Hello,

We sell drives and motion kits to builders of small machines and robots. We need an AC servo motor with a holding brake, shaft encoder and two flying leads, 20,000 a year, at a middle price.

It runs from our 230 V three-phase drive: 0.44 kW, 6000 rpm, 1.16 Nm at stall and 3.05 Nm peak. Rotor inertia must stay under 5 × 10⁻⁵ kg m², and cogging under 2% of stall torque. The shaft carries 200 N radially, 19 mm from the mounting face, and 70 N axially. On power loss the brake must hold 1.2 Nm with under 1 degree of rock. Its 24 V supply can sag by 10%. The drive reads 2000 lines, an index and three commutation signals at 5 V.

The mount has four holes on a 70 mm circle for M5 screws, and takes a 50 h7 pilot 3 mm high; ahead of that it is open to 35 mm. The shaft is 12 h6, ends 30 mm from the mounting face and has a 4 x 4 mm DIN 6885 key. The motor lies in a channel 68 mm wide, open along one side, with 150 mm behind the mounting face. It may weigh 2 kg. Leads are 1 m long and end in our circular plastic connectors, shell 13 with 9 ways and shell 17 with 28.

Rooms reach 40 °C, and machines get hosed down. The body must be IP65, with a place for an optional shaft seal; the connectors sit in a dry box. Motors travel singly by parcel and get lifted by their leads, so neither a tug on a lead nor a push on the shaft may upset anything inside. Our repair shop must be able to change the encoder without disturbing the winding or the driven end.

We expect you to have the usual motor-trade base: foundries, forges, presses, machining and grinding, moulding, winding, electronics assembly, finishing and catalogue suppliers.

Regards,
Product manager, motion kits

---

**What the ratings ask of the shaft line**

At 6000 rpm, 0.44 kW is 440/628 = 0.70 Nm. Stall at 1.16 Nm therefore sizes the winding for heat, and 3.05 Nm sizes the shaft and joints. The 200 N load sits 25 mm ahead of the front bearing's middle, and the bearings are 68.5 mm apart. The front one carries 200 × 93.5/68.5 = 273 N and the rear one 73 N.

The mount fixes the front. A 60 mm square suits the 70 mm bolt circle if its corners are notched 10 mm for the screw heads. Shield, frame, brake housing and encoder cover follow each other along the shaft: 11.5 + 56 + 44 + 20.5 = 132 mm. Both leads leave on the channel's open side.

**A slim rotor or a fat one**

Torque goes with diameter squared times length, inertia with the fourth power. The rotor is 32 mm across and 40 mm long. Magnets give 1.4, core 1.25 and the rest about 0.9, so about 3.6 × 10⁻⁵ kg m². At 40 mm across and 26 mm long the torque would be equal, but the inertia would reach about 5.1, and the 6.6 mm slots would shrink to 2.6 mm. The slim rotor wins.

Eight poles and twelve teeth cog 24 times a turn, every 15 degrees. The sixteen neodymium arcs lie in two rows, 7.5 degrees apart, so that the rows cancel. I estimate 1% of stall torque. One rotor sheet serves both rows: the rear half of the stack is turned over.

**Getting copper into the slots**

In a one-piece stator the slot mouths would be 1.1 mm wide, too narrow for a needle that lays 0.63 mm wire. I split the ring into twelve teeth, wind each in the open with 30 turns, then close and weld the ring. A rib and groove align neighbouring teeth.

Flux alternates at 6000/60 × 4 = 400 Hz. The stator sheets are 0.35 mm electrical steel, as 0.5 mm would double the eddy loss: (0.5/0.35)² = 2. The rotor's flux is steady, so 0.5 mm does there. Both are stamped from insulated strip and bonded.

I estimate 0.31 Nm per ampere. Stall then takes just under 3.8 A, and the back-EMF at 6000 rpm is 0.31/√3 × 628 = 112 V, about half the supply. Polyester film lines the slots, PBT caps carry the end turns, and a ring-shaped board joins the coils. Resin fills both ends and leads heat out.

**A frame that grips the stator**

A cast frame would need draft: 1 degree over 56 mm is 1 mm a side, out of a wall only 2.5 mm thick at the flats. An extrusion has none. It is sawn, bored to 55 mm and shrunk over a stator 0.08 mm larger. At 200 °C the bore grows 0.23 mm, so the stator drops in. At 100 °C 0.03 mm of grip remains at nominal sizes, and a 2 mm dowel clocks the ring. The tolerances of bore and ring could use that up and have still to be set.

The end pieces have bosses, pockets and lead pads, so they are A380 die-castings, turned where they locate. Four M3 x 70 screws pull shield, frame and brake housing together and enter the shield by 8 mm. Each of the three joints has a spigot with an O-ring.

**Where a push on the shaft goes**

The front bearing, a 6002, locates the shaft endways. Each of its rings lies between a shoulder and a circlip. The rear 6000 floats, and a wave washer presses it forward with 90 N, more than the rated 70 N, so the rotor doesn't shuttle.

The shaft is C45, ground at its seats. Bending is worst at the front of the core's keyway: 4.05 Nm on 254 mm³ is 16 MPa. At the coupling's key seat 1.8 Nm of bending and 3.05 Nm of torque act on 132 mm³, about 24 MPa together. Even a fourfold notch effect keeps both under 100 MPa, where C45 bears some 250 MPa in rotating bending. Punched core bores vary, so the core presses on to a knurl that bites into them.

**Holding without power**

A permanent-magnet brake has no backlash, but it releases only within a window of current, which a hot coil and a sagging supply make hard to keep. I use springs. Six of them give 153 N and squeeze a phenolic disc at a mean radius of 16.25 mm: 2 × 0.4 × 153 × 0.01625 = 2.0 Nm. If friction falls to 0.28, 1.4 Nm is left.

The disc slides on a spline of 18 teeth with 0.06 mm of play, which is 0.4 degrees. The armature slides on three 5 mm spacers in 5.1 mm holes at 21 mm radius, another 0.3 degrees.

At 21.6 V and 120 °C the coil's 63 ohms rise to about 88, and its 1200 turns give some 295 ampere-turns. I estimate that this lifts the armature across 0.24 mm, twice the new gap. The magnet body is pressed from soft iron powder. It fills the housing's bore, which cools it and keeps lining dust from the encoder.

**An encoder that ignores the motor's bearings**

The cheapest layout puts the code disc on the motor shaft and the detector on the housing. The reading gap is 0.3 mm. The front bearing's two circlips each leave 0.1 mm of play under a hard push, and over 115 mm aluminium outgrows steel by 0.06 mm for 50 degrees of warming. Together that could use most of the gap.

So the encoder has its own die-cast housing and two 6800 bearings, and its hub is screwed to the shaft's tail. A 0.3 mm spring-steel tether stops it turning and lets it follow the shaft. Slots in the tether let the encoder be turned 5 degrees each way to trim electrical zero. A moulded ring and the main board shut the disc in.

**Leads that get pulled**

Each jacket carries a crimped ferrule with a 10.4 mm flange, shut in between a 9 mm hole in the wall and a 9.2 mm hole in the clamp. A tug goes through the clamp and its two screws into the casting. Inside, the cores run in loops, and the earth core's is longer than the phases'. The phases are soldered to the stator's board; brake and encoder have plugs.

**Building and repairing it**

The rotor goes into the shield, then the frame goes over it. The phase cores are soldered with the brake housing held 25 mm back, and the tie screws close the joint. Brake, encoder and cover follow from the rear. Each lead gets its connector once it is through its casting.

To change the encoder, the repairer takes off the cover, unplugs the lead, pulls a rubber bung and undoes one hub screw and the three screws in the tether's slots. Zero is trimmed afterwards. The brake comes out next, once its sealed wire channel is cut free.

**Check against the brief**

- Stall and peak torque, 0.44 kW: estimated as reached, to be tested.
- Speed: 112 V of back-EMF leaves room at 230 V; to be tested.
- Inertia: met by calculation, about 3.6 × 10⁻⁵ kg m² against 5.
- Cogging: estimated at 1%, to be tested.
- Shaft loads: shaft stress met, under 100 MPa with notches against some 250 MPa; bearing life under full load and speed to be tested.
- Brake torque: 1.4 Nm by calculation with poor friction, to be tested. Rock: met when new, 0.7 degrees against 1; its growth with wear needs a life test. Release at 21.6 V: to be tested.
- Encoder signals: to be tested.
- Mount, shaft, key, leads and connectors: met, with 5.5 mm holes on 70 mm, pilot 50 h7 x 3 mm, shaft 12 h6 to 30 mm, key 4 x 4 mm, 1 m leads, shells 13-9 and 17-28. The buyer has yet to confirm the pin layout.
- Room: met, 132 of 150 mm long and 60.1 of 68 mm wide over the label; the collar ahead of the pilot is about 27 mm across, of 35 mm. On the open side the grommets reach 43 mm from the axis.
- Mass: met, 1.8 of 2 kg.
- IP65: to be tested. At the shaft it needs the optional 14 x 24 x 6 seal.
- Rooms at 40 °C: not shown; the winding, and the encoder beside the 9 W brake coil, have to be measured at stall torque.
- Lead pull and parcel knocks: to be tested.
- Encoder change: met, from the rear with the tie screws left in.
- Price at 20,000 a year: not costed; suppliers' quotes are needed.

Some weak spots stay open. The housing may reach about 90 °C at full load, too hot to touch, and the encoder's parts are rated for 105 °C or more. So a yellow hot-surface sign is glued to the frame on the side that faces out of the channel. A manual, not written yet, must tell the machine builder to guard it wherever hands can reach. There is no thermal switch, so the drive must protect the winding; the buyer must say whether it can, or a switch has to be added. The connection board is potted, so it is changed with the stator.

design.py (build123d, millimetres) builds the pieces and their assembly, and ends with product, the parts list, where each made piece names the folder of its shop programs. Its other words: bodies: what moves as one, the first standing still; joins: how the copies of a body hold; joints: a tree, each at 0 in the pose drawn; after: joints that move first; flexible: thin and springy; stops: copies that meet at the end of a range; springs: their two ends; cables: drawn only; order: each copy with the way it comes from, and how far; show: about six seconds of the product at work; stands: false if it is held, hung or bolted down; mounted: what a wall, door or bench holds; part_of: the larger machine; carries: the load of its use; yearly: how many are made in a year; spec: the ratings, loads, sizes and flows of such a product; drives: what moves each axis; tools: tool points with their payload. Part 1 of 3:

FILE: design.py
"""Low-inertia AC servo motor, 60 mm frame, 230 V, 0.44 kW, with holding brake, optical encoder and two leads."""
import math
from functools import cache

from build123d import *


# The motor's own frame: z along the shaft from the flange face, x toward the lead exits, y up.

# ---- Outside section, common to shield, frame and housing
BODY = 60
NOTCH = 10                      # corner notch that clears the mounting screws
NOTCH_R, EDGE_R = 4.5, 2
DRAFT, SLIM_DRAFT, CORE_DRAFT = 1, 0.7, 2
STOCK = 0.5                     # left on castings for machining
CAST_R, ROOT_R = 1, 0.6         # inside corners of castings, roots of their ribs
LEAD_IN = 0.3

# ---- Front shield: metric servo flange, PCD 70 with pilot 50 h7
FLANGE_D, EAR_T, SHIELD_L = 80, 6, 11.5
BOLT_CIRCLE, BOLT_HOLE = 70, 5.5
PILOT_D, PILOT_H = 50, 3
COLLAR_D, COLLAR_H = 27, 6.5
SEAL_D, SEAL_W = 24, 6          # seat for an optional DIN 3760 lip seal 14 x 24 x 6
THROAT_D, RELIEF_D = 23, 28
FRONT_BOSS_D, FRONT_BOSS_Z = 38.5, -13.3
POCKET_Z, RIB_T, RIB_Z, RIBS = -2, 2, -9, 6
CIRCLIP_GROOVE_D, CIRCLIP_GROOVE_W, CIRCLIP_T = 33.7, 1.3, 1.2  # DIN 472 32
CREEP_CORD, CREEP_GROOVE_DEPTH, CREEP_GROOVE_W = 1.5, 1.25, 2  # an O-ring round each shaft bearing stops it creeping when its seat is warm

# ---- Spigots, all three alike, with an O-ring 53 x 1
BORE_D = 55
SPIGOT_D, SPIGOT_BORE, SPIGOT_L = BORE_D - 0.04, 51.4, 3.5
ORING_BORE, ORING_CORD = 53, 1
GROOVE_D, GROOVE_W, GROOVE_FROM = 53.4, 1.4, 1

# ---- Stator frame
FRAME_L = 56
LEDGE_D, LEDGE_L = 54.2, 2      # the stator stops on it
SHRINK_FIT = 0.08               # the stator drops into the frame at 200 C; 0.03 of the fit is left at 100 C
PIN_D, PIN_HOLE, PIN_L, PIN_IN, PIN_AT, PIN_Z = 2, 1.98, 4, 0.7, -15, -44  # a dowel in the far wall clocks the stator by the groove in a tooth's back
TIE_AT, TIE_HOLE, TIE_L, TIE_WASHER_T = (16.8, 26.8), 3.4, 70, 1
LABEL, LABEL_T = (27.5, 20), 0.1
TOP_LABEL_Z, SIDE_LABEL_Z, SIGN_Z = -39, -41.5, -39  # the hot-surface sign, on the channel's open side, stops short of the dowel's hole

# ---- Brake housing, from its front joint face
HOUSING_L, TIE_LUG = 44, 5
TIE_GROOVE_R, GROOVE_EDGE_R = 3.1, 1.2
WALL_Z, WALL_T, WALL_HOLE = -12.5, 2.5, 20
HEAD_POCKET_D, HEAD_POCKET_DEPTH = 5.8, 1.1  # room in the wall for the brake's screw heads
REAR_BOSS_D, REAR_BOSS_Z, REAR_SEAT_D, CREEP_Z = 32, -2.8, 26, -7
REAR_MOUTH_D, REAR_DRAFT = 51.1, 1.3  # as cast
HOUSING_RIB_Z, HOUSING_RIB_AT = -9.5, (120, 180, 240)
POST_D = 5.6                    # the brake is screwed to three posts, which stand beside the casting's thick shoulders
EARTH_R, EARTH_AT, EARTH_Z, EARTH_BOSS_D = 21.5, 65, -9, 7
WIRE_HOLE_R, WIRE_HOLE_D, BRAKE_LEAD_AT = 22.7, 4, -15

# ---- Encoder cover, from its joint face
COVER_L, COVER_D, COVER_EDGE_R, COVER_FLOOR = 20.5, 58.4, 1, 1.7
COVER_LUG_T = 3.5
COVER_SCREW_AT = (27, 17)

# ---- Lead exits, on the far side
PAD_X, PAD_W = 31, 28
POWER_EXIT_Z, POWER_PAD_L = -8, 16.5
FEEDBACK_EXIT_Z, FEEDBACK_PAD_L = -11.5, 19.5
EXIT_D, EXIT_SEAT_D, EXIT_SEAT_DEPTH, JACKET_IN = 9, 14, 1.6, 5
GROMMET_FLANGE_D, GROMMET_FLANGE_T, GROMMET_OUT = 12.8, 2, 12
FERRULE_FLANGE_D, FERRULE_FLANGE_T, FERRULE_L, FERRULE_WALL, FERRULE_BITE = 10.4, 0.6, 3.2, 0.5, 0.3  # crimped on the jacket, shut in under grommet and clamp
EXIT_SEATS = [(EXIT_SEAT_D, EXIT_SEAT_DEPTH), (FERRULE_FLANGE_D + 0.2, EXIT_SEAT_DEPTH + FERRULE_FLANGE_T)]  # diameter and depth
CLAMP_T, CLAMP_W, CLAMP_END_R, CLAMP_PITCH, CLAMP_HOLE = 1.5, 15, 3.8, 20, 9.2
CLAMP_TAP, LEAD_SQUEEZE = 4.2, 0.25  # blind holes; grommets and saddles press so far into the jacket
POWER_LEAD_D, FEEDBACK_LEAD_D, JACKET_T = 7, 6, 0.7
SLEEVE_D, SLEEVE_L = 8.2, 40

# ---- Stations along the shaft
FRAME_Z = -SHIELD_L
HOUSING_Z = FRAME_Z - FRAME_L
COVER_Z = HOUSING_Z - HOUSING_L
STACK_Z, STACK_L = -20.5, 40
STATOR_SHEET_T, STATOR_SHEETS = 0.35, 112  # thin, as its flux alternates at up to 400 Hz; insulation and adhesive make up the stack's length
ROTOR_SHEET_T = 0.5             # its flux is steady
ROTOR_SHEETS = round(STACK_L / ROTOR_SHEET_T)
FRONT_BEARING, REAR_BEARING, ENCODER_BEARING = (15, 32, 9), (10, 26, 8), (10, 19, 5)  # 6002, 6000, 6800
FRONT_BEARING_Z = -1.5
FRONT_CREEP_Z = FRONT_BEARING_Z - FRONT_BEARING[2] / 2
SEAT_TIGHT = 0.015              # N6 seat of the fixed outer ring
WAVE_H, WAVE_BITE, WAVE_T, WAVE_OD, WAVE_ID = 1.5, 0.2, 0.4, 25.5, 20.5  # its 90 N exceed the rated thrust, so the rotor doesn't shuttle
REAR_BEARING_Z = HOUSING_Z + WALL_Z + WAVE_H + REAR_BEARING[2]

# ---- Stator: 12 teeth, 30 turns of 0.63 wire on each (0.7 over the enamel; 33 would go in); 0.31 N m an ampere, 112 V at 6000 rpm
TEETH, FIRST_TOOTH = 12, 165
STATOR_D, STATOR_BORE = BORE_D + SHRINK_FIT, 32.8
BACK_GROOVE_W, BACK_GROOVE_DEPTH = PIN_D + 0.1, 0.85
TOOTH_W, YOKE_X, TOOTH_ROOT_R = 4.6, 24.3, 0.5
SHOE_X, SHOE_W, SHOE_ANGLE = 17.7, 7.4, 60
RIB_AT, RIB_R = 26.3, 0.5
WELD_SPOTS = 4
CAP_FOOT, CAP_FOOT_X, CAP_FOOT_W, CAP_BASE, CAP_H, CAP_EDGE_R = 1.5, (16.6, 25.3), 12.4, 2.5, 6.3, 0.9
CAP_INNER, CAP_OUTER, CAP_FLANGE_W = (16.8, 17.85), (23.95, 24.95), 8
WIRE_SLOT_FLOOR, WIRE_SLOT_W = 3.8, (0.7, 1.3)  # the coil's ends are laid in two slots of the inner flange
PEG_X, PEG_W, PEG_H, PEG_PLAY = (24.03, 24.87), 1.5, 2.4, 0.3  # pegs locate the board before the coils' ends reach it
LINER_T, LINER_LIP, LINER_OVER, FLAP_GAP, FLAP_END_X = 0.2, 2, CAP_FOOT, 0.02, 16.8
COIL_X, COIL_GAP, COIL_WIRE, COIL_END_OUT = (17.9, 23.9), 0.25, 0.63, 0.4
COIL_END_AT = (16.35, 2)
STAR_BOARD_D, STAR_BOARD_BORE, STAR_BOARD_T = 49.4, 30, 1.6
STAR_BOARD_Z = STACK_Z - STACK_L - CAP_H
PHASE_PAD_R, PHASE_WELL_D = 21.4, 4.4
POT_D, POT_COVER, POT_BORE, POT_STEP = 50.7, (0.4, 1.2), (STATOR_BORE + 0.1, 29.2), 3  # resin round the end turns, front and rear
GUARD_BORE, GUARD_D, GUARD_H = 33, 35.6, 5  # its collar laps the bearing boss and keeps the cores from the shaft

# ---- Rotor: 8 poles in two rows, skewed by half a cogging period; it cogs by 1% of the stall torque
POLES, POLE_ARC = 8, 40
SKEW = 180 / math.lcm(TEETH, POLES)
CORE_D, CORE_BORE, NIB_W, NIB_H = 26, 14, 1, 0.7
CORE_KEYWAY_W, CORE_KEYWAY_R, TAB_PLAY = 3, 6, 0.2
KNURL_DEPTH = 0.1               # the core's seat has a straight knurl DIN 82 RAA 0.5, drawn plain; its crests rise to 14.15 and bite into the punched bores
MAGNET_T, WRAP_T = 2.8, 0.2
BALANCE_D, BALANCE_T = 31, 2
SHAFT_D, SHAFT_OUT, SHAFT_CHAMFER = 12, 30, 0.6  # 12 h6 shaft end
STEP_D, STEP_Z = 13.9, 7.5
SHAFT_COLLAR_D, SHAFT_NECK_D = 19, 13
SHAFT_CLIP_GROOVE_D, SHAFT_CLIP_GROOVE_W, SHAFT_CLIP_T, SHAFT_CLIP_LAND = 14.3, 1.1, 1, 1.5  # DIN 471 15
PRESS = 0.02
CENTRE_HOLE_D, CENTRE_CONE_D, CENTRE_DEPTH = 1.6, 3.2, 3.5  # DIN 332 A
KEY_W, KEY_L, KEY_SEAT, KEY_Z = 4, 18, 2.5, 19  # DIN 6885 A
HUB_BORE, HUB_PLAY, HUB_L, HUB_Z, HUB_LEAD_IN, PUNCH_LAND = 8, 0.02, 7, -80.7, 0.6, 0.2  # the sintered hub slides on to its shoulder, and is keyed and bonded
HUB_KEY_W, HUB_KEY_L, HUB_KEY_SEAT, HUB_KEYWAY_DEPTH, HUB_KEYWAY_R = 2, 6, 1.2, 1.1, 0.3  # DIN 6885 A
TAIL_D, TAIL_TAP = 6, 6.1
DOG_X, DOG_L, DOG_PLAY = 3.1, 1.5, 0.03  # a dog on the encoder's hub meets a flat in line with the rotor's keyway

# ---- Brake: 153 N on two faces at a mean radius of 16.3 hold 2 N m, and 1.4 if the lining's friction falls from 0.4 to 0.28. Backlash 0.7 degrees: spline 0.4, armature 0.3
# The gap is 0.12 within 0.03 when new; at 21.6 V and 120 C the coil gives 297 ampere-turns, which lift the armature across 0.24 (at 140 C, 0.22)
MAGNET_Z, MAGNET_D, MAGNET_BORE, MAGNET_L, MAGNET_FIT = -91.2, 51.5, 8.6, 17.4, 0.06  # it fills the housing's bore: a wall against dust, and cooled all round
DOG_ROOM_D, DOG_ROOM_DEPTH = 11, 2
COIL_GROOVE, COIL_GROOVE_DEPTH = (22.6, 36.4), 12.9
BOBBIN_WALL, BOBBIN_L, BOBBIN_R, BRAKE_COIL_D = 0.9, 12.5, 0.4, 35.8
GATE_FLAT = 0.5                 # off the rim of the bobbin's flanges
AIR_GAP, ARMATURE_T, ARMATURE_BORE, GUIDE_PLAY = 0.12, 2.88, 12, 0.1
PLATE_D, PLATE_T, PLATE_BORE, PLATE_RELIEF_D = 48.8, 1.9, 26, 5
DISC_D, DISC_T, LINING_BORE, DISC_RECESS, DISC_COLLAR_D, DISC_COLLAR_H, DISC_LEAD_IN = 36, 3, 29, 0.3, 24, 1.5, 0.5
SPLINE_TEETH, SPLINE_D, SPLINE_FLANK, SPLINE_PLAY = 18, 18, 25, 0.06
HUB_SPLINE, DISC_SPLINE = (16.6, 19), (17, 19.4)  # least and greatest diameter
SPACER_D, SPACER_BORE, SPACER_L = 5, 2.7, AIR_GAP + ARMATURE_T + DISC_T
SPACER_PILOT_D, SPACER_PILOT_L, SPACER_SEAT_DEPTH = 4, 1.5, 1.7
SPACER_R, SPACER_AT = 21, 90
POST_R, POST_AT, POST_NOTCH = 22, 42, 7
SPRINGS, SPRING_R, SPRING_POCKET = 6, 21.6, 4.8
SPRING_D, SPRING_WIRE, SPRING_COILS, SPRING_L, SPRING_FREE = 4.5, 0.7, 7, 9, 13
FLUTE_R, FLUTE_D, FLUTE_SEAL_L, TERMINAL_R, TERMINAL_HOLE = 24.5, 2.4, 3, 14.5, 3  # the brake's cores lie in a flute; the coil's ends come out at the back
BRAKE_SOCKET, BRAKE_PITCH, BRAKE_LEGS, BRAKE_PLUG_OUT = (6, 4.5, 3.7), 1.5, 4.8, 1.5
POWER_CORE, BRAKE_CORE, SIGNAL_CORE = 1.4, 0.9, 0.6
BRAKE_CORE_R, BRAKE_CORE_PITCH = 24.2, 1
MAGNET_BACK = MAGNET_Z - MAGNET_L

# ---- Encoder: 2000 lines, index and three commutation tracks. All its parts bear 105 C or more; the housing reaches about 90 at stall in a room of 40
TETHER_T, TETHER_RING, TETHER_ARM_W, TETHER_SWEEP = 0.3, (23.4, 33), 1.2, 85
TETHER_FOOT_W, TETHER_SPOKE_W, TETHER_SET, TETHER_SCREW_R = 5.2, 4.8, 5, 14
ENCODER_D, ENCODER_FLANGE_T, ENCODER_PAD_T = 46, 4, 1.7
ENCODER_BOSS_D, ENCODER_LIP_D, ENCODER_LIP_T = 22.6, 17, 0.8
ENCODER_TIGHT, ENCODER_PLAY = 0.005, 0.02  # k5 in the inner rings; the outer rings slide in, and are bonded under the wave washer's load
ENCODER_SHIM_T, ENCODER_WAVE, ENCODER_WAVE_T, ENCODER_WAVE_BITE = 0.6, (16, 18.6), 0.15, 0.1
ENCODER_NOTCH_W, ENCODER_NOTCH_R = 9, 17.2
OPTICS_AT, OPTICS_R = 150, 14.1
DETECTOR_FROM, DETECTOR_W, DETECTOR_T, DETECTOR_SINK = 10.6, 12, 0.8, 1.6
CHIP_H, READING_GAP = 0.9, 0.3  # the lines face the chip
POCKET_PLAY, POCKET_CORNER = 0.2, 2.2
HEADER_R, HEADER_PITCH, HEADER_PINS = 20.5, 1.27, 5
HUB_SHOULDER_D, HUB_SHOULDER_L, HUB_FLANGE_D = 12.4, 0.3, 15
CODE_DISC_D, CODE_DISC_BORE, CODE_DISC_T, HUB_NOSE = 31.5, 10, 1, 1.3
NOSE_FLAT = 4                   # clocks the disc's tracks to the dog
RING_BORE, RING_D, RING_H, RING_POST_D = 32.5, 34.8, 5, 5
BAY_X, BAY_W, CHIP_ROOM_W = (17, 18.5), 14, 6.4  # the ring's wall goes round the chip, and down to the detector board
RING_SCREW_R, RING_SCREW_AT = 19.6, (45, 120, 180, 255)
EMITTER_D, EMITTER_H = 4, 3
HOLDER_T, HOLDER_D, HOLDER_HOLE = 1.8, 7.2, EMITTER_D + 0.6
BOARD_T, BOARD_FLAT, BOARD_BORE, BOARD_NOTCH, BOARD_NOTCH_R = 1, 18.5, 7, 5, 20
BUNG_D, BUNG_T, BUNG_TIGHT = 9, 0.8, 0.2  # shuts the board's hole once the hub screw is in
SOCKET_X, SOCKET_WAYS, SOCKET_PITCH = 10.5, 15, 1
TETHER_Z = MAGNET_BACK - SPACER_L
ENCODER_Z = TETHER_Z - TETHER_T - ENCODER_PAD_T - ENCODER_FLANGE_T
ENCODER_L = ENCODER_LIP_T + 2 * ENCODER_BEARING[2] + ENCODER_SHIM_T
HUB_FRONT_Z = ENCODER_L + 0.2
TAIL_FROM, TAIL_Z = ENCODER_Z + HUB_FRONT_Z + LEAD_IN, ENCODER_Z + 1
BOARD_Z = ENCODER_Z - RING_H

# ---- Screw holes: (clearance, tap drill, pitch)
M2, M2_5, M3 = (2.2, 1.6, 0.4), (2.7, 2.05, 0.45), (3.4, 2.5, 0.5)
TIE_TAP, COVER_TAP, POST_TAP = 8.8, 6, 8.8

# ---- Connectors: circular plastic, shell 13 with 9 places and shell 17 with 28, measured back from the mouth
POWER_PLUG = dict(mouth=18.6, bore=15.6, pitch=4, flange=23, flange_at=13, barrel=21, barrel_to=28, thread=19.05, thread_to=35,
                  grip=22, grip_to=40, ribs=8, neck=18.5, neck_to=53.5, collar=24, floor=10, pin=1.6, tip=2.5, lead=SLEEVE_D)
FEEDBACK_PLUG = dict(mouth=25.4, bore=21, pitch=3.2, flange=30, flange_at=11, barrel=24.5, barrel_to=15, thread=23.8, thread_to=22,
                     grip=26, grip_to=27, ribs=8, neck=20.5, neck_to=38, collar=24.5, floor=6, pin=1, tip=1.5, lead=FEEDBACK_LEAD_D)
PLUG_FLANGE_T, COUPLING_DEPTH, COLLAR_L, SADDLE_PITCH, SADDLE_SEAT = 2.8, 0.9, 6.5, 17, 6
POWER_PLACES = [(x * 3.8, y * 3.8) for y in (1, 0, -1) for x in (-1, 0, 1)]
POWER_PINS = (1, 2, 3, 5, 7, 9)  # U, V, W, earth, brake +, brake -
FEEDBACK_PLACES = [((k - (n - 1) / 2) * 2.9, (2.5 - row) * 2.9) for row, n in enumerate((3, 5, 6, 6, 5, 3)) for k in range(n)]
FEEDBACK_PINS = (*range(9, 21), 22, 23, 24)  # pairs A, B, Z, U, V, W; 5 V, common, shield

AXIS_Z = BODY / 2 + POWER_LEAD_D
POWER_MOUTH, POWER_TOWARD, POWER_ROLL = (-11, -54, 27), (59, -2, -3), 80
FEEDBACK_MOUTH, FEEDBACK_TOWARD, FEEDBACK_ROLL = (-29, -105, 26), (32, -27, -4), 5
POWER_LOOPS = [(-85, 74, 33), (-105, 110, 18), (-98, 146, 7), (-64, 150, 6), (-43, 116, 9), (-38, 66, 12), (-32, 20, 3.5), (-32, -12, 3.5), (-38, -38, 3.5),
               (-57, -57, 3.5), (-84, -63, 3.5), (-119, -38, 3.5), (-134, -12, 3.5), (-135, 24, 3.5), (-116, 58, 3.5), (-76, 72, 3.5), (-38, 58, 3.5),
               (-17, 29, 3.5), (-14, 0, 3.5), (-20, -46, 3.5), (-43, -83, 3.5), (-78, -107, 3.5), (-103, -110, 11), (-121, -93, 17), (-123, -70, 23), (-105, -55, 28)]
FEEDBACK_LOOPS = [(-117, 66, 32), (-93, 80, 22), (-58, 76, 20), (-30, 54, 17), (-24, 12, 3), (-23.5, -14, 3), (-30, -40, 6), (-48, -59, 10),
                  (-78, -68, 10), (-115, -47, 10), (-135, -24, 10), (-146, 6, 3), (-143, 40, 3), (-118, 70, 3), (-75, 84, 3), (-32, 75, 3), (-3, 50, 3),
                  (9, 22, 3), (9, -8, 3), (-1, -39, 5), (-25, -75, 10), (-46, -85, 10), (-80, -94, 3), (-112, -104, 3), (-137, -94, 10), (-146, -70, 24),
                  (-133, -45, 37), (-109, -44, 39), (-88, -56, 37)]


def polar(r, angle):
    return r * math.cos(math.radians(angle)), r * math.sin(math.radians(angle))


def slope(length, angle):
    return length * math.tan(math.radians(angle))


def corners(x, y):
    return [(sx * x, sy * y) for sx in (1, -1) for sy in (1, -1)]


def half_section(*points):
    """Sketch of (radius, z) points, to be revolved about z; a third number rounds that corner."""
    with BuildSketch(Plane.XZ) as section:
        Polygon(*[p[:2] for p in points], align=None)
        for r, z, corner in (p for p in points if len(p) == 3):
            fillet(section.vertices().sort_by_distance((r, z, 0))[0], corner)
    return section.sketch


def sleeve(bore, outside, z0, z1):
    return half_section((bore / 2, z0), (outside / 2, z0), (outside / 2, z1), (bore / 2, z1))


def near(sketch, points):
    """The sketch's corners at these points, and at their mirror images in both axes."""
    return [v for v in sketch.vertices() if any(math.dist((abs(v.X), abs(v.Y)), p) < 0.01 for p in points)]


def body_section(z, grooved=False):
    """The notched square; grooved, it also clears the heads of the tie screws."""
    half, inner = BODY / 2, BODY / 2 - NOTCH
    wall, floor = TIE_AT[0] - TIE_GROOVE_R, TIE_AT[1] - TIE_GROOVE_R
    with BuildSketch(Plane.XY.offset(z)) as section:
        Rectangle(BODY, BODY)
        with Locations(corners(half, half)):
            Rectangle(2 * NOTCH, 2 * NOTCH, mode=Mode.SUBTRACT)
        fillet(near(section, [(inner, inner)]), NOTCH_R)
        if grooved:
            with Locations(corners(half, half)):
                Rectangle(2 * (half - wall), 2 * (half - floor), mode=Mode.SUBTRACT)
            fillet(near(section, [(wall, floor)]), TIE_GROOVE_R)
            shoulders = [v for v in section.vertices() if abs(abs(v.Y) - floor) < 0.01 and abs(v.X) > inner - 0.01]
            fillet(near(section, [(wall, half)]) + shoulders, GROOVE_EDGE_R)
        fillet(near(section, [(inner, half), (half, inner)]), EDGE_R)
    return section.sketch


def spigot_line(face, way):
    """Outline of a spigot from its joint face to its end: O-ring groove and lead-in."""
    r, g = SPIGOT_D / 2, GROOVE_D / 2
    steps = [(r, 0), (r, GROOVE_FROM), (g, GROOVE_FROM), (g, GROOVE_FROM + GROOVE_W), (r, GROOVE_FROM + GROOVE_W),
             (r, SPIGOT_L - LEAD_IN), (r - LEAD_IN, SPIGOT_L)]
    return [(radius, face + way * along) for radius, along in steps]


def spigot_cut(face, way):
    """What the lathe takes off a joint face and its spigot."""
    inside, end = SPIGOT_BORE / 2 - 1, face + way * SPIGOT_L
    return half_section((FLANGE_D, face), *spigot_line(face, way), (inside, end), (inside, end + way), (FLANGE_D, end + way))


def cast_spigot(face, way):
    top, r = face + way * (SPIGOT_L + STOCK), BORE_D / 2 + 0.4
    return half_section((0, face - way), (r, face - way), (r - slope(1 + SPIGOT_L + STOCK, DRAFT), top), (0, top))


def exit_face(z):
    """Plane on a lead pad, at the lead's axis; its x runs across the motor."""
    return Plane(origin=(PAD_X, 0, z), x_dir=(0, 1, 0), z_dir=(1, 0, 0))


def pad_section(z):
    with BuildSketch(Plane.XY.offset(z)) as section:
        with Locations((PAD_X + 1.5 * STOCK, 0)):
            RectangleRounded(PAD_W / 2, PAD_W, 1, align=(Align.MAX, Align.CENTER))
    return section.sketch


def stadium(r0, r1, width, angles):
    """Radial slots or ribs with round ends; r0 and r1 are the centres of the ends."""
    with BuildSketch() as slots:
        for angle in angles:
            with PolarLocations((r0 + r1) / 2, 1, angle):
                SlotCenterToCenter(r1 - r0, width)
    return slots.sketch


def creep_groove(bearing, z):
    return sleeve(bearing[1] - 2, bearing[1] + 2 * CREEP_GROOVE_DEPTH, z - CREEP_GROOVE_W / 2, z + CREEP_GROOVE_W / 2)


def thirds(first):
    return [first + 120 * k for k in range(3)]


# ================================================================ housings

SHIELD_BORE = [(SEAL_D / 2 + LEAD_IN, COLLAR_H), (SEAL_D / 2, COLLAR_H - LEAD_IN), (SEAL_D / 2, COLLAR_H - SEAL_W), (THROAT_D / 2, COLLAR_H - SEAL_W)]
FRONT_SEAT_R = (FRONT_BEARING[1] - SEAT_TIGHT) / 2
SHIELD_SEAT = [(FRONT_SEAT_R + STOCK, FRONT_BOSS_Z), (FRONT_SEAT_R, FRONT_BOSS_Z + STOCK), (FRONT_SEAT_R, FRONT_BEARING_Z),
               (RELIEF_D / 2, FRONT_BEARING_Z), (RELIEF_D / 2, FRONT_BEARING_Z + STOCK), (THROAT_D / 2, FRONT_BEARING_Z + STOCK)]
CIRCLIP_Z = FRONT_BEARING_Z - FRONT_BEARING[2]


@cache
def shield_casting():
    end = FRAME_Z - SPIGOT_L - STOCK
    with BuildPart() as casting:
        with BuildSketch(Plane.XY.offset(STOCK)):
            Rectangle(BODY, BODY)
            Circle(FLANGE_D / 2, mode=Mode.INTERSECT)
        extrude(amount=-EAR_T - STOCK, taper=DRAFT)
        extrude(body_section(STOCK), amount=-SHIELD_L - 2 * STOCK, taper=DRAFT)
        revolve(cast_spigot(FRAME_Z, -1), Axis.Z)
        with BuildSketch():
            Circle(PILOT_D / 2 + STOCK)
        extrude(amount=PILOT_H, taper=CORE_DRAFT)
        with BuildSketch():
            Circle(COLLAR_D / 2 + slope(PILOT_H, CORE_DRAFT))
        extrude(amount=COLLAR_H, taper=CORE_DRAFT)
        fillet(casting.edges(Select.NEW).sort_by(Axis.Z)[-1], ROOT_R)
        # cored out round the bearing boss, with six ribs
        boss, rim = FRONT_BOSS_D / 2, SPIGOT_BORE / 2
        revolve(half_section((0, end), (rim, end), (rim - slope(POCKET_Z - end, CORE_DRAFT), POCKET_Z, CAST_R),
                             (boss + slope(POCKET_Z - FRONT_BOSS_Z, CORE_DRAFT), POCKET_Z, CAST_R), (boss, FRONT_BOSS_Z), (0, FRONT_BOSS_Z)), Axis.Z, mode=Mode.SUBTRACT)
        ribs = stadium(boss, rim, RIB_T + 0.4, [360 / RIBS * k for k in range(RIBS)])
        extrude(Plane.XY.offset(POCKET_Z) * ribs, amount=RIB_Z - POCKET_Z, taper=CORE_DRAFT)
        fillet(casting.edges(Select.NEW), ROOT_R)
        seal, seat, throat = SEAL_D / 2 - 0.3, FRONT_BEARING[1] / 2 - 0.3, THROAT_D / 2 - STOCK
        floor, shoulder = COLLAR_H - SEAL_W + STOCK, FRONT_BEARING_Z - STOCK
        revolve(half_section((0, COLLAR_H), (seal, COLLAR_H), (seal - 0.3, floor), (throat - 0.15, floor), (throat, shoulder + STOCK),
                             (RELIEF_D / 2 - STOCK, shoulder + STOCK), (RELIEF_D / 2 - 0.4, shoulder), (seat - 0.4, shoulder), (seat, FRONT_BOSS_Z), (0, FRONT_BOSS_Z)), Axis.Z, mode=Mode.SUBTRACT)
    return casting.part


def make_front_shield():
    pilot = PILOT_D / 2 - 0.01
    with BuildPart() as shield:
        add(shield_casting())
        revolve(half_section((FLANGE_D, 0), (pilot, 0), (pilot, PILOT_H - LEAD_IN), (pilot - LEAD_IN, PILOT_H), (FLANGE_D, PILOT_H)), Axis.Z, mode=Mode.SUBTRACT)
        revolve(spigot_cut(FRAME_Z, -1), Axis.Z, mode=Mode.SUBTRACT)
        revolve(half_section((0, COLLAR_H), *SHIELD_BORE, *SHIELD_SEAT[::-1], (0, FRONT_BOSS_Z)), Axis.Z, mode=Mode.SUBTRACT)
        revolve(sleeve(THROAT_D, CIRCLIP_GROOVE_D, CIRCLIP_Z - CIRCLIP_GROOVE_W, CIRCLIP_Z), Axis.Z, mode=Mode.SUBTRACT)
        revolve(creep_groove(FRONT_BEARING, FRONT_CREEP_Z), Axis.Z, mode=Mode.SUBTRACT)
        with PolarLocations(BOLT_CIRCLE / 2, 4, 45):
            Hole(BOLT_HOLE / 2)
        with BuildSketch(Plane.XY.offset(FRAME_Z)):
            with Locations(corners(*TIE_AT)):
                Circle(3 / 2)
        extrude(amount=TIE_TAP, mode=Mode.SUBTRACT)
    return shield.part


def frame_section():
    """The extrusion: eight screw ways, so that it goes in any way round."""
    with BuildSketch() as section:
        add(body_section(0))
        Circle(LEDGE_D / 2 - LEAD_IN, mode=Mode.SUBTRACT)
        with Locations(corners(*TIE_AT) + corners(*TIE_AT[::-1])):
            Circle(TIE_HOLE / 2, mode=Mode.SUBTRACT)
    return section.sketch


LEDGE_Z = STACK_Z - FRAME_Z
FRAME_BORE = [(BORE_D / 2 + STOCK, -FRAME_L), (BORE_D / 2, -FRAME_L + STOCK), (BORE_D / 2, LEDGE_Z), (LEDGE_D / 2, LEDGE_Z),
              (LEDGE_D / 2, LEDGE_Z + LEDGE_L), (BORE_D / 2, LEDGE_Z + 2 * LEDGE_L), (BORE_D / 2, -STOCK), (BORE_D / 2 + STOCK, 0)]


def make_stator_frame():
    with BuildPart() as frame:
        extrude(frame_section(), amount=-FRAME_L)
        revolve(half_section((0, -FRAME_L), *FRAME_BORE, (0, 0)), Axis.Z, mode=Mode.SUBTRACT)
        with BuildSketch(Plane(origin=(0, 0, PIN_Z), z_dir=polar(1, PIN_AT))):
            Circle(PIN_HOLE / 2)
        extrude(amount=BODY, mode=Mode.SUBTRACT)
    return frame.part


POST_Z = MAGNET_Z - HOUSING_Z
HOUSING_SEAT = [(REAR_SEAT_D / 2 + LEAD_IN, REAR_BOSS_Z), (REAR_SEAT_D / 2, REAR_BOSS_Z - LEAD_IN), (REAR_SEAT_D / 2, WALL_Z), (WALL_HOLE / 2, WALL_Z), (WALL_HOLE / 2, WALL_Z - WALL_T)]
BRAKE_SEAT = [(MAGNET_D / 2 + LEAD_IN, -HOUSING_L - SPIGOT_L), (MAGNET_D / 2, -HOUSING_L - SPIGOT_L + LEAD_IN), (MAGNET_D / 2, POST_Z)]


@cache
def housing_casting():
    front, rear, back = SPIGOT_L + STOCK, -HOUSING_L - SPIGOT_L - STOCK, WALL_Z - WALL_T
    with BuildPart() as casting:
        extrude(body_section(STOCK, grooved=True), amount=-HOUSING_L - 2 * STOCK, taper=SLIM_DRAFT)
        extrude(body_section(STOCK), amount=-TIE_LUG - STOCK, taper=SLIM_DRAFT)
        extrude(pad_section(STOCK), amount=-POWER_PAD_L - STOCK, taper=DRAFT)
        revolve(cast_spigot(0, 1), Axis.Z)
        revolve(cast_spigot(-HOUSING_L, -1), Axis.Z)
        # wiring room in front of the wall, brake room behind it
        rim, boss, seat = SPIGOT_BORE / 2, REAR_BOSS_D / 2, REAR_SEAT_D / 2 - 0.4
        revolve(half_section((0, front), (rim, front), (rim - slope(front - WALL_Z, CORE_DRAFT), WALL_Z, CAST_R),
                             (boss + slope(REAR_BOSS_Z - WALL_Z, CORE_DRAFT), WALL_Z, CAST_R), (boss, REAR_BOSS_Z), (seat, REAR_BOSS_Z),
                             (seat - 0.25, WALL_Z + STOCK, ROOT_R), (WALL_HOLE / 2 - 0.4, WALL_Z + STOCK), (WALL_HOLE / 2 - 0.6, back),
                             (REAR_MOUTH_D / 2 - slope(back - rear, REAR_DRAFT), back, CAST_R), (REAR_MOUTH_D / 2, rear), (0, rear)), Axis.Z, mode=Mode.SUBTRACT)
        extrude(Plane.XY.offset(WALL_Z) * stadium(boss, rim - 0.3, RIB_T + 0.3, HOUSING_RIB_AT), amount=HOUSING_RIB_Z - WALL_Z, taper=CORE_DRAFT)
        fillet(casting.edges(Select.NEW), ROOT_R)
        extrude(Plane.XY.offset(WALL_Z) * stadium(EARTH_R, rim - 2, EARTH_BOSS_D, [EARTH_AT]), amount=EARTH_Z - WALL_Z, taper=CORE_DRAFT)
        fillet(casting.edges(Select.NEW), ROOT_R)
        root = POST_D + 2 * slope(back - POST_Z, REAR_DRAFT)
        extrude(Plane.XY.offset(back) * stadium(POST_R, REAR_MOUTH_D / 2 - 1, root, thirds(POST_AT)), amount=POST_Z - STOCK - back, taper=REAR_DRAFT)
        with BuildSketch(Plane.XY.offset(back - CAST_R)):
            with PolarLocations(SPACER_R, 3, SPACER_AT):
                Circle(HEAD_POCKET_D / 2)
        extrude(amount=HEAD_POCKET_DEPTH + CAST_R, taper=2 * CORE_DRAFT, mode=Mode.SUBTRACT)
    return casting.part


def lead_exit(z):
    """What is milled and drilled for a lead: pad face, seats for grommet and ferrule, and two blind holes for the clamp."""
    with BuildPart() as cut:
        with BuildSketch(exit_face(z)):
            Rectangle(PAD_W + 2, 2 * BODY)
        extrude(amount=4 * STOCK)
        for seat, depth in EXIT_SEATS:
            with BuildSketch(exit_face(z)):
                Circle(seat / 2)
            extrude(amount=-depth)
        with BuildSketch(exit_face(z)):
            Circle(EXIT_D / 2)
        extrude(amount=SPIGOT_BORE / 2 - PAD_X - 2)
        with BuildSketch(exit_face(z)):
            with GridLocations(CLAMP_PITCH, 1, 2, 1):
                Circle(2.5 / 2)
        extrude(amount=-CLAMP_TAP)
    return cut.part


def make_brake_housing():
    with BuildPart() as housing:
        add(housing_casting())
        revolve(spigot_cut(0, 1), Axis.Z, mode=Mode.SUBTRACT)
        revolve(spigot_cut(-HOUSING_L, -1), Axis.Z, mode=Mode.SUBTRACT)
        revolve(half_section((0, REAR_BOSS_Z), *HOUSING_SEAT, (0, WALL_Z - WALL_T)), Axis.Z, mode=Mode.SUBTRACT)
        revolve(creep_groove(REAR_BEARING, CREEP_Z), Axis.Z, mode=Mode.SUBTRACT)
        revolve(half_section((0, BRAKE_SEAT[0][1]), *BRAKE_SEAT, (0, POST_Z)), Axis.Z, mode=Mode.SUBTRACT)
        add(lead_exit(POWER_EXIT_Z), mode=Mode.SUBTRACT)
        with BuildSketch():
            with Locations(corners(*TIE_AT)):
                Circle(TIE_HOLE / 2)
        extrude(amount=-TIE_LUG, mode=Mode.SUBTRACT)
        with BuildSketch(Plane.XY.offset(EARTH_Z)):
            with PolarLocations(EARTH_R, 1, EARTH_AT):
                Circle(3 / 2)
            with PolarLocations(WIRE_HOLE_R, 1, BRAKE_LEAD_AT):
                Circle(WIRE_HOLE_D / 2)
        extrude(amount=WALL_Z - WALL_T - CAST_R - EARTH_Z, mode=Mode.SUBTRACT)
        with BuildSketch(Plane.XY.offset(POST_Z)):
            with PolarLocations(POST_R, 3, POST_AT):
                Circle(3 / 2)
        extrude(amount=POST_TAP, mode=Mode.SUBTRACT)
        with BuildSketch(Plane.XY.offset(-HOUSING_L)):
            with Locations(corners(*COVER_SCREW_AT)):
                Circle(2.5 / 2)
        extrude(amount=COVER_TAP, mode=Mode.SUBTRACT)
    return housing.part


COVER_SEAT = [(BORE_D / 2 + LEAD_IN, 0), (BORE_D / 2, -LEAD_IN), (BORE_D / 2, -SPIGOT_L - STOCK)]


@cache
def cover_casting():
    shrunk = 2 * slope(HOUSING_L + STOCK, SLIM_DRAFT)
    with BuildPart() as casting:
        with BuildSketch(Plane.XY.offset(STOCK)):
            Circle(COVER_D / 2)
        extrude(amount=-COVER_L - STOCK, taper=DRAFT)
        fillet(casting.edges().sort_by(Axis.Z)[0], COVER_EDGE_R)
        with BuildSketch(Plane.XY.offset(STOCK)):
            RectangleRounded(BODY - shrunk, BODY - 2 * NOTCH - shrunk, EDGE_R)
        extrude(amount=-COVER_LUG_T - STOCK, taper=DRAFT)
        extrude(pad_section(STOCK), amount=-FEEDBACK_PAD_L - STOCK, taper=DRAFT)
        with BuildSketch(Plane.XY.offset(STOCK)):
            Circle(BORE_D / 2 - 0.4)
        extrude(amount=COVER_FLOOR - COVER_L - STOCK, taper=CORE_DRAFT, mode=Mode.SUBTRACT)
        fillet(casting.edges().filter_by_position(Axis.Z, COVER_FLOOR - COVER_L - 0.01, COVER_FLOOR - COVER_L + 0.01), COVER_EDGE_R)
    return casting.part


def make_encoder_cover():
    with BuildPart() as cover:
        add(cover_casting())
        revolve(half_section((0, 1), (FLANGE_D, 1), (FLANGE_D, 0), *COVER_SEAT, (0, COVER_SEAT[-1][1])), Axis.Z, mode=Mode.SUBTRACT)
        add(lead_exit(FEEDBACK_EXIT_Z), mode=Mode.SUBTRACT)
        with Locations(corners(*COVER_SCREW_AT)):
            Hole(M2_5[0] / 2)
    return cover.part


def make_lead_clamp():
    with BuildPart() as clamp:
        with BuildSketch():
            end = CLAMP_PITCH / 2
            lean = math.degrees(math.acos((CLAMP_W / 2 - CLAMP_END_R) / end))
            (x0, y0), (x1, y1) = polar(CLAMP_W / 2, lean), polar(CLAMP_END_R, lean)
            with BuildLine():
                ThreePointArc((-x0, y0), (0, CLAMP_W / 2), (x0, y0))
                Line((x0, y0), (end + x1, y1))
                ThreePointArc((end + x1, y1), (end + CLAMP_END_R, 0), (end + x1, -y1))
                Line((end + x1, -y1), (x0, -y0))
                ThreePointArc((x0, -y0), (0, -CLAMP_W / 2), (-x0, -y0))
                Line((-x0, -y0), (-end - x1, -y1))
                ThreePointArc((-end - x1, -y1), (-end - CLAMP_END_R, 0), (-end - x1, y1))
                Line((-end - x1, y1), (-x0, y0))
            make_face()
        extrude(amount=CLAMP_T)
        Hole(CLAMP_HOLE / 2)
        with GridLocations(CLAMP_PITCH, 1, 2, 1):
            Hole(2.9 / 2)
    return clamp.part


def make_label():
    with BuildPart() as film:
        with BuildSketch():
            RectangleRounded(*LABEL, 0.5)
        extrude(amount=LABEL_T)
    return film.part


# ================================================================ stator

HALF_TOOTH = 180 / TEETH


def tooth_outline():
    """Shoe, tooth and a twelfth of the yoke, before bore and outside are cut."""
    side, shoe, far = TOOTH_W / 2, SHOE_W / 2, BODY / 2
    shoe_x = SHOE_X - (shoe - side) / slope(1, SHOE_ANGLE)
    half = [(STATOR_BORE / 2 - 1, shoe), (shoe_x, shoe), (SHOE_X, side), (YOKE_X, side), (YOKE_X, slope(YOKE_X, HALF_TOOTH)), (far, slope(far, HALF_TOOTH))]
    with BuildSketch() as outline:
        Polygon(*[(x, -y) for x, y in half], *half[::-1], align=None)
        fillet(near(outline, [(SHOE_X, side), (YOKE_X, side)]), TOOTH_ROOT_R)
    return outline.sketch


def make_stator_sheet():
    """One T-shaped lamination, with a rib on one edge, a groove in the other, and a groove in its back for the frame's dowel."""
    with BuildPart() as sheet:
        with BuildSketch():
            add(tooth_outline())
            Circle(STATOR_D / 2, mode=Mode.INTERSECT)
            Circle(STATOR_BORE / 2, mode=Mode.SUBTRACT)
            with PolarLocations(RIB_AT, 1, HALF_TOOTH):
                Circle(RIB_R - 0.02)
            with PolarLocations(RIB_AT, 1, -HALF_TOOTH):
                Circle(RIB_R, mode=Mode.SUBTRACT)
            with Locations((STATOR_D / 2, 0)):
                RectangleRounded(2 * BACK_GROOVE_DEPTH, BACK_GROOVE_W, 0.25, mode=Mode.SUBTRACT)
        extrude(amount=STATOR_SHEET_T)
    return sheet.part


def flap_y(x, inset=0):
    """Where the liner's flap lies, just short of the slot's middle."""
    return slope(x, HALF_TOOTH) - (FLAP_GAP + inset) / math.cos(math.radians(HALF_TOOTH))


LINER_LINE = [(SHOE_X + polar(LINER_LIP, 180 - SHOE_ANGLE)[0], TOOTH_W / 2 + polar(LINER_LIP, 180 - SHOE_ANGLE)[1]), (SHOE_X, TOOTH_W / 2), (YOKE_X, TOOTH_W / 2),
              (YOKE_X, flap_y(YOKE_X)), (FLAP_END_X, flap_y(FLAP_END_X))]


def make_slot_liner():
    """Creased film right round one side of a coil: shoe, flank and yoke, then a flap that is held open for winding and parts the phases. Its ends reach the resin."""
    side, back = TOOTH_W / 2 + LINER_T, YOKE_X - LINER_T
    lip, flap = polar(LINER_T, 90 - SHOE_ANGLE), polar(LINER_T, HALF_TOOTH - 90)
    (lip_x, lip_y), *_, (end_x, end_y) = LINER_LINE
    inside = [(end_x + flap[0], end_y + flap[1]), (back, flap_y(back, LINER_T)), (back, side), (SHOE_X + slope(LINER_T, SHOE_ANGLE / 2), side), (lip_x + lip[0], lip_y + lip[1])]
    with BuildPart() as liner:
        with BuildSketch() as section:
            Polygon(*LINER_LINE, *inside, align=None)
            fillet(near(section, LINER_LINE[1:4]), TOOTH_ROOT_R)
            fillet(near(section, inside[1:4]), TOOTH_ROOT_R - LINER_T)
        extrude(amount=STACK_L / 2 + LINER_OVER, both=True)
    return liner.part


@cache
def make_tooth_insulator():
    """End cap of a tooth: a foot that carries the slot on, and a rounded saddle for the turns between two flanges, one with the wire slots and one with the peg."""
    with BuildPart() as cap:
        with BuildSketch():
            add(tooth_outline())
            with Locations((CAP_FOOT_X[0], 0)):
                Rectangle(CAP_FOOT_X[1] - CAP_FOOT_X[0], CAP_FOOT_W, align=(Align.MIN, Align.CENTER), mode=Mode.INTERSECT)
        extrude(amount=CAP_FOOT)
        with BuildSketch(Plane.YZ.offset(CAP_INNER[1] - 0.3)) as saddle:
            with Locations((0, CAP_FOOT)):
                Rectangle(TOOTH_W + 2 * LINER_T, CAP_BASE - CAP_FOOT, align=(Align.CENTER, Align.MIN))
            fillet(saddle.vertices().group_by(Axis.Y)[-1], CAP_EDGE_R)
        extrude(amount=CAP_OUTER[0] - CAP_INNER[1] + 0.6)
        with BuildSketch(Plane.XY.offset(CAP_FOOT)):
            for x0, x1 in (CAP_INNER, CAP_OUTER):
                with Locations(((x0 + x1) / 2, 0)):
                    RectangleRounded(x1 - x0, CAP_FLANGE_W, 0.3)
        extrude(amount=CAP_H - CAP_FOOT, taper=DRAFT)
        floor, mouth = (width / 2 for width in WIRE_SLOT_W)
        with BuildSketch(Plane.YZ.offset(CAP_FOOT_X[0])):
            with GridLocations(2 * COIL_END_AT[1], 1, 2, 1):
                Polygon((-floor, WIRE_SLOT_FLOOR), (floor, WIRE_SLOT_FLOOR), (mouth, CAP_H), (-mouth, CAP_H), align=None)
        extrude(amount=COIL_X[0] - CAP_FOOT_X[0], mode=Mode.SUBTRACT)
        with BuildSketch(Plane.XY.offset(CAP_H)):
            with Locations((sum(PEG_X) / 2, 0)):
                RectangleRounded(PEG_X[1] - PEG_X[0] - 0.02, PEG_W, 0.3)
        extrude(amount=PEG_H, taper=DRAFT / 2)
    return cap.part


@cache
def coil_turns():
    width, length = TOOTH_W + 2 * LINER_T, STACK_L + 2 * CAP_BASE
    with BuildPart() as turns:
        for x in COIL_X:
            build = slope(x, HALF_TOOTH) - COIL_GAP - width / 2
            with BuildSketch(Plane.YZ.offset(x)):
                RectangleRounded(width + 2 * build, length + 2 * build, CAP_EDGE_R + build)
        loft(ruled=True)
        with BuildSketch(Plane.YZ.offset(COIL_X[0] - 1)):
            RectangleRounded(width, length, CAP_EDGE_R)
        extrude(amount=COIL_X[1] - COIL_X[0] + 2, mode=Mode.SUBTRACT)
    return turns.part


@cache
def make_stator_coil():
    """The turns fill the liners; the winder lays both ends through the rear insulator's slots, and bends them up for the board."""
    (x, y), start = COIL_END_AT, COIL_X[0] + 1
    laid, tip = -STACK_L / 2 - WIRE_SLOT_FLOOR - COIL_WIRE / 2 - 0.02, -STACK_L / 2 - CAP_H - STAR_BOARD_T - COIL_END_OUT
    with BuildPart() as coil:
        add(coil_turns())
        for side in (y, -y):
            with BuildLine() as end:
                FilletPolyline((start, side, laid), (x, side, laid), (x, side, tip), radius=COIL_WIRE)
            with BuildSketch(Plane.YZ.offset(start)):
                with Locations((side, laid)):
                    Circle(COIL_WIRE / 2)
            sweep(path=end.wire())
    return coil.part


TOOTH_AT = [FIRST_TOOTH + 360 / TEETH * k for k in range(TEETH)]
COIL_END_ANGLE = math.degrees(math.atan2(*COIL_END_AT[::-1]))
COIL_PADS = [[polar(math.hypot(*COIL_END_AT), at + way * COIL_END_ANGLE) for way in (-1, 1)] for at in TOOTH_AT]
PHASE_PADS = [polar(PHASE_PAD_R, at - COIL_END_ANGLE) for at in TOOTH_AT[:3]]
COIL_PAD_HOLE, PHASE_PAD_HOLE = 1.1, 1.3


def make_connection_board():
    with BuildPart() as board:
        with BuildSketch():
            Circle(STAR_BOARD_D / 2)
            Circle(STAR_BOARD_BORE / 2, mode=Mode.SUBTRACT)
            with PolarLocations(PEG_X[0] - PEG_PLAY / 2, TEETH, FIRST_TOOTH):
                RectangleRounded(PEG_W, PEG_W + PEG_PLAY, 0.5, align=(Align.MIN, Align.CENTER), mode=Mode.SUBTRACT)
            with Locations([pad for pair in COIL_PADS for pad in pair]):
                Circle(COIL_PAD_HOLE / 2, mode=Mode.SUBTRACT)
            with Locations(PHASE_PADS):
                Circle(PHASE_PAD_HOLE / 2, mode=Mode.SUBTRACT)
        extrude(amount=STAR_BOARD_T)
    return board.part


# One cast of resin fills the slots and both ends of the stator. It is drawn as its two ends, from the insulators' feet on
def potting_rim(height):
    return POT_D / 2 - slope(height - CAP_FOOT, CORE_DRAFT)


def make_front_potting():
    """z = 0 is the front of the stack."""
    top = CAP_H + POT_COVER[0]
    with BuildPart() as resin:
        revolve(half_section((POT_BORE[0] / 2, CAP_FOOT), (POT_D / 2, CAP_FOOT), (potting_rim(top), top), (POT_BORE[0] / 2, top)), Axis.Z)
        with PolarLocations(0, TEETH, FIRST_TOOTH):
            add(make_tooth_insulator(), mode=Mode.SUBTRACT)
            add(Pos(0, 0, -STACK_L / 2) * coil_turns(), mode=Mode.SUBTRACT)
    return resin.part


def make_rear_potting():
    """z = 0 is the rear of the stack. It shuts the board in, but for three wells over the pads of the phase cores."""
    board, top = -CAP_H - STAR_BOARD_T, -CAP_H - STAR_BOARD_T - POT_COVER[1]
    lean = slope(GUARD_H, CORE_DRAFT)
    with BuildPart() as resin:
        revolve(half_section((POT_BORE[0] / 2, -CAP_FOOT), (POT_D / 2, -CAP_FOOT), (potting_rim(-top), top), (GUARD_D / 2, top), (GUARD_D / 2 - lean, top - GUARD_H),
                             (GUARD_BORE / 2 + lean, top - GUARD_H), (GUARD_BORE / 2, top), (POT_BORE[1] / 2, top), (POT_BORE[1] / 2, -POT_STEP), (POT_BORE[0] / 2, -POT_STEP)), Axis.Z)
        with Locations((0, 0, board)):
            add(make_connection_board(), mode=Mode.SUBTRACT)
        with BuildSketch(Plane.XY.offset(-CAP_H)):
            with Locations([pad for pair in COIL_PADS for pad in pair] + PHASE_PADS):
                Circle(PHASE_PAD_HOLE / 2 + 0.1)
        extrude(amount=-STAR_BOARD_T, mode=Mode.SUBTRACT)
        with BuildSketch(Plane.XY.offset(board)):
            with Locations(PHASE_PADS):
                Circle(PHASE_WELL_D / 2)
        extrude(amount=-POT_COVER[1], mode=Mode.SUBTRACT)
        with PolarLocations(0, TEETH, FIRST_TOOTH):
            add(Rot(180, 0, 0) * make_tooth_insulator(), mode=Mode.SUBTRACT)
            add(Pos(0, 0, STACK_L / 2) * make_stator_coil(), mode=Mode.SUBTRACT)
    return resin.part


# ================================================================ rotor

def stepped(steps, start, chamfer):
    """(radius, z) outline of (diameter, end z) steps, with a chamfer on every outside corner; a low step is all chamfer."""
    points, z = [], start
    for k, (d, end) in enumerate(steps):
        r, way = d / 2, math.copysign(1, end - z)
        before = steps[k - 1][0] / 2 if k else 0
        after = steps[k + 1][0] / 2 if k + 1 < len(steps) else 0
        rise, fall = (step if step < 2 * chamfer else chamfer for step in (r - before, r - after))
        points += [(r - rise, z), (r, z + way * rise)] if rise > 0 else [(r, z)]
        points += [(r, end - way * fall), (r - fall, end)] if fall > 0 else [(r, end)]
        z = end
    return [p for p, previous in zip(points, [(-1, 0), *points]) if math.dist(p, previous) > 1e-6]


CORE_FRONT, CORE_REAR = STACK_Z + BALANCE_T, STACK_Z - STACK_L - BALANCE_T

KNURL_D, KNURL_END = CORE_BORE + PRESS, CORE_REAR - 1
SHAFT_STEPS = [(SHAFT_D - 0.005, STEP_Z), (STEP_D, FRONT_BEARING_Z + SHAFT_CLIP_GROOVE_W + SHAFT_CLIP_LAND), (FRONT_BEARING[0] + 0.01, CIRCLIP_Z), (SHAFT_COLLAR_D, CORE_FRONT),
               (CORE_BORE + 2 * PRESS, STACK_Z), (KNURL_D, KNURL_END), (SHAFT_NECK_D, REAR_BEARING_Z), (REAR_BEARING[0] + 0.01, HUB_Z),
               (HUB_BORE - HUB_PLAY, TAIL_FROM), (TAIL_D - 0.01, TAIL_Z)]
SHAFT_LINE = [(SHAFT_D / 2 - SHAFT_CHAMFER, SHAFT_OUT), (SHAFT_STEPS[0][0] / 2, SHAFT_OUT - SHAFT_CHAMFER), *stepped(SHAFT_STEPS, SHAFT_OUT, LEAD_IN)[2:]]


HUB_KEY_Z, HUB_KEY_R = HUB_Z - HUB_L / 2, HUB_BORE / 2 - HUB_KEY_SEAT
CORE_KEYWAY_ENDS = (STACK_Z + CORE_KEYWAY_W / 2, REAR_BEARING_Z - CORE_KEYWAY_W)
# floor radius, middle, length and width: for the load (P9), the rotor core and the brake hub (P9)
KEYWAYS = [(SHAFT_D / 2 - KEY_SEAT, KEY_Z, KEY_L, KEY_W - PRESS),
           (CORE_KEYWAY_R, sum(CORE_KEYWAY_ENDS) / 2, CORE_KEYWAY_ENDS[0] - CORE_KEYWAY_ENDS[1], CORE_KEYWAY_W),
           (HUB_KEY_R, HUB_KEY_Z, HUB_KEY_L, HUB_KEY_W - PRESS)]


def make_shaft():
    cone = SHAFT_OUT - (CENTRE_CONE_D - CENTRE_HOLE_D) / 2 / slope(1, 30)
    with BuildPart() as shaft:
        revolve(half_section((0, SHAFT_OUT - CENTRE_DEPTH), (CENTRE_HOLE_D / 2, SHAFT_OUT - CENTRE_DEPTH), (CENTRE_HOLE_D / 2, cone),
                             (CENTRE_CONE_D / 2, SHAFT_OUT), *SHAFT_LINE, (0, TAIL_Z)), Axis.Z)
        revolve(sleeve(SHAFT_CLIP_GROOVE_D, SHAFT_COLLAR_D, FRONT_BEARING_Z, FRONT_BEARING_Z + SHAFT_CLIP_GROOVE_W), Axis.Z, mode=Mode.SUBTRACT)
        with Locations((DOG_X, 0, TAIL_FROM)):
            Box(HUB_BORE, HUB_BORE, DOG_L, align=(Align.MIN, Align.CENTER, Align.MIN), mode=Mode.SUBTRACT)
        for floor, middle, length, width in KEYWAYS:
            with BuildSketch(Plane.YZ.offset(floor)):
                with Locations((0, middle)):
                    SlotOverall(length, width, rotation=90)
            extrude(amount=width, mode=Mode.SUBTRACT)
        with BuildSketch(Plane.XY.offset(TAIL_Z)):
            Circle(3 / 2)
        extrude(amount=TAIL_TAP, mode=Mode.SUBTRACT)
    return shaft.part


def make_rotor_sheet():
    """Rotor lamination; eight nibs space the magnets, and a tab keys it to the shaft. The nibs stand half the skew off the tab: the rear half of the stack is turned over."""
    with BuildPart() as sheet:
        with BuildSketch():
            Circle(CORE_D / 2)
            with PolarLocations(CORE_D / 2, POLES, 180 / POLES + SKEW / 2):
                Rectangle(2 * NIB_H, NIB_W)
            Circle(CORE_BORE / 2, mode=Mode.SUBTRACT)
            with Locations((CORE_KEYWAY_R + TAB_PLAY, 0)):
                Rectangle(CORE_KEYWAY_W, CORE_KEYWAY_W - TAB_PLAY, align=(Align.MIN, Align.CENTER))
        extrude(amount=ROTOR_SHEET_T)
    return sheet.part


def make_balance_plate():
    with BuildPart() as plate:
        revolve(sleeve(CORE_BORE, BALANCE_D, 0, BALANCE_T), Axis.Z)
    return plate.part


def make_rotor_magnet():
    with BuildPart() as magnet:
        revolve(sleeve(CORE_D + 0.04, CORE_D + 2 * MAGNET_T, 0, STACK_L / 2), Axis.Z, POLE_ARC)
    return magnet.part


def make_rotor_wrap():
    with BuildPart() as wrap:
        revolve(sleeve(CORE_D + 2 * MAGNET_T, CORE_D + 2 * (MAGNET_T + WRAP_T), 0, STACK_L), Axis.Z)
    return wrap.part


# ================================================================ brake

def flute():
    return stadium(FLUTE_R, MAGNET_D, FLUTE_D, [BRAKE_LEAD_AT])


def make_magnet_body():
    """Its pole face is z = 0."""
    r = (MAGNET_D - MAGNET_FIT) / 2
    with BuildPart() as body:
        revolve(half_section((MAGNET_BORE / 2, 0), (r - LEAD_IN, 0), (r, -LEAD_IN), (r, -MAGNET_L), (MAGNET_BORE / 2, -MAGNET_L)), Axis.Z)
        revolve(sleeve(*COIL_GROOVE, -COIL_GROOVE_DEPTH, 0), Axis.Z, mode=Mode.SUBTRACT)
        with BuildSketch():
            with PolarLocations(SPRING_R, SPRINGS):
                Circle(SPRING_POCKET / 2)
        extrude(amount=AIR_GAP - SPRING_L, mode=Mode.SUBTRACT)
        extrude(flute(), amount=-MAGNET_L, mode=Mode.SUBTRACT)
        revolve(sleeve(0, DOG_ROOM_D, -MAGNET_L, DOG_ROOM_DEPTH - MAGNET_L), Axis.Z, mode=Mode.SUBTRACT)
        with BuildSketch(Plane.XY.offset(-SPACER_SEAT_DEPTH), Plane.XY.offset(-MAGNET_L)):
            with PolarLocations(SPACER_R, 3, SPACER_AT):
                Circle(SPACER_PILOT_D / 2)
        extrude(amount=SPACER_SEAT_DEPTH, mode=Mode.SUBTRACT)
        with PolarLocations(TERMINAL_R, 1, BRAKE_LEAD_AT):
            Hole(TERMINAL_HOLE / 2)
        with PolarLocations(POST_R, 3, POST_AT):
            Hole(M3[0] / 2)
        with PolarLocations(SPACER_R, 3, SPACER_AT):
            Hole(2.5 / 2)
    return body.part


BOBBIN_BORE, BOBBIN_D = COIL_GROOVE[0] + 0.2, COIL_GROOVE[1] - 0.4
BOBBIN_TUBE = BOBBIN_BORE + 2 * BOBBIN_WALL + 0.2
BOBBIN_RIM = BOBBIN_WALL - slope((BOBBIN_D - BOBBIN_TUBE) / 2, DRAFT)


def make_brake_bobbin():
    """The coil's ends leave through a slot in its rear flange. A flat keeps the gate's vestige off the outer pole, and lets the resin run in."""
    with BuildPart() as bobbin:
        revolve(half_section((BOBBIN_BORE / 2, 0), (BOBBIN_D / 2, 0), (BOBBIN_D / 2, BOBBIN_RIM), (BOBBIN_TUBE / 2, BOBBIN_WALL, BOBBIN_R),
                             (BOBBIN_TUBE / 2, BOBBIN_L - BOBBIN_WALL, BOBBIN_R), (BOBBIN_D / 2, BOBBIN_L - BOBBIN_RIM), (BOBBIN_D / 2, BOBBIN_L),
                             (BOBBIN_BORE / 2 + slope(BOBBIN_L, SLIM_DRAFT), BOBBIN_L)), Axis.Z)
        extrude(stadium(TERMINAL_R + 0.1, BOBBIN_D, TERMINAL_HOLE, [0]), amount=BOBBIN_WALL, mode=Mode.SUBTRACT)
        with BuildSketch():
            with Locations((0, BOBBIN_D / 2)):
                Rectangle(BOBBIN_D, 2 * GATE_FLAT)
        extrude(amount=BOBBIN_L, mode=Mode.SUBTRACT)
    return bobbin.part


def make_brake_coil():
    with BuildPart() as coil:
        revolve(sleeve(BOBBIN_TUBE, BRAKE_COIL_D, BOBBIN_WALL, BOBBIN_L - BOBBIN_WALL), Axis.Z)
        fillet(coil.edges().filter_by(GeomType.CIRCLE), BOBBIN_R)
    return coil.part


def make_brake_potting():
    """Resin between the coil and the outer pole, up to just under the pole face; it leads the coil's heat into the iron."""
    wall, top = COIL_GROOVE[1] / 2, COIL_GROOVE_DEPTH - 0.1
    with BuildPart() as resin:
        revolve(half_section((BOBBIN_D / 2, 0), (wall, 0), (wall, top), (COIL_GROOVE[0] / 2, top), (COIL_GROOVE[0] / 2, BOBBIN_L), (BOBBIN_D / 2, BOBBIN_L),
                             (BOBBIN_D / 2, BOBBIN_L - BOBBIN_WALL), (BRAKE_COIL_D / 2, BOBBIN_L - BOBBIN_WALL), (BRAKE_COIL_D / 2, BOBBIN_WALL), (BOBBIN_D / 2, BOBBIN_WALL)), Axis.Z)
    return resin.part


def make_flute_seal():
    """Shuts the flute round the brake's two cores."""
    with BuildPart() as seal:
        with BuildSketch():
            add(flute())
            Circle(MAGNET_D / 2, mode=Mode.INTERSECT)
            with PolarLocations(BRAKE_CORE_R, 1, BRAKE_LEAD_AT), GridLocations(1, BRAKE_CORE_PITCH, 1, 2):
                Circle(BRAKE_CORE / 2, mode=Mode.SUBTRACT)
        extrude(amount=FLUTE_SEAL_L)
    return seal.part


def make_brake_spring():
    with BuildPart() as spring:
        revolve(sleeve(SPRING_D - 2 * SPRING_WIRE, SPRING_D, 0, SPRING_L), Axis.Z)
    return spring.part
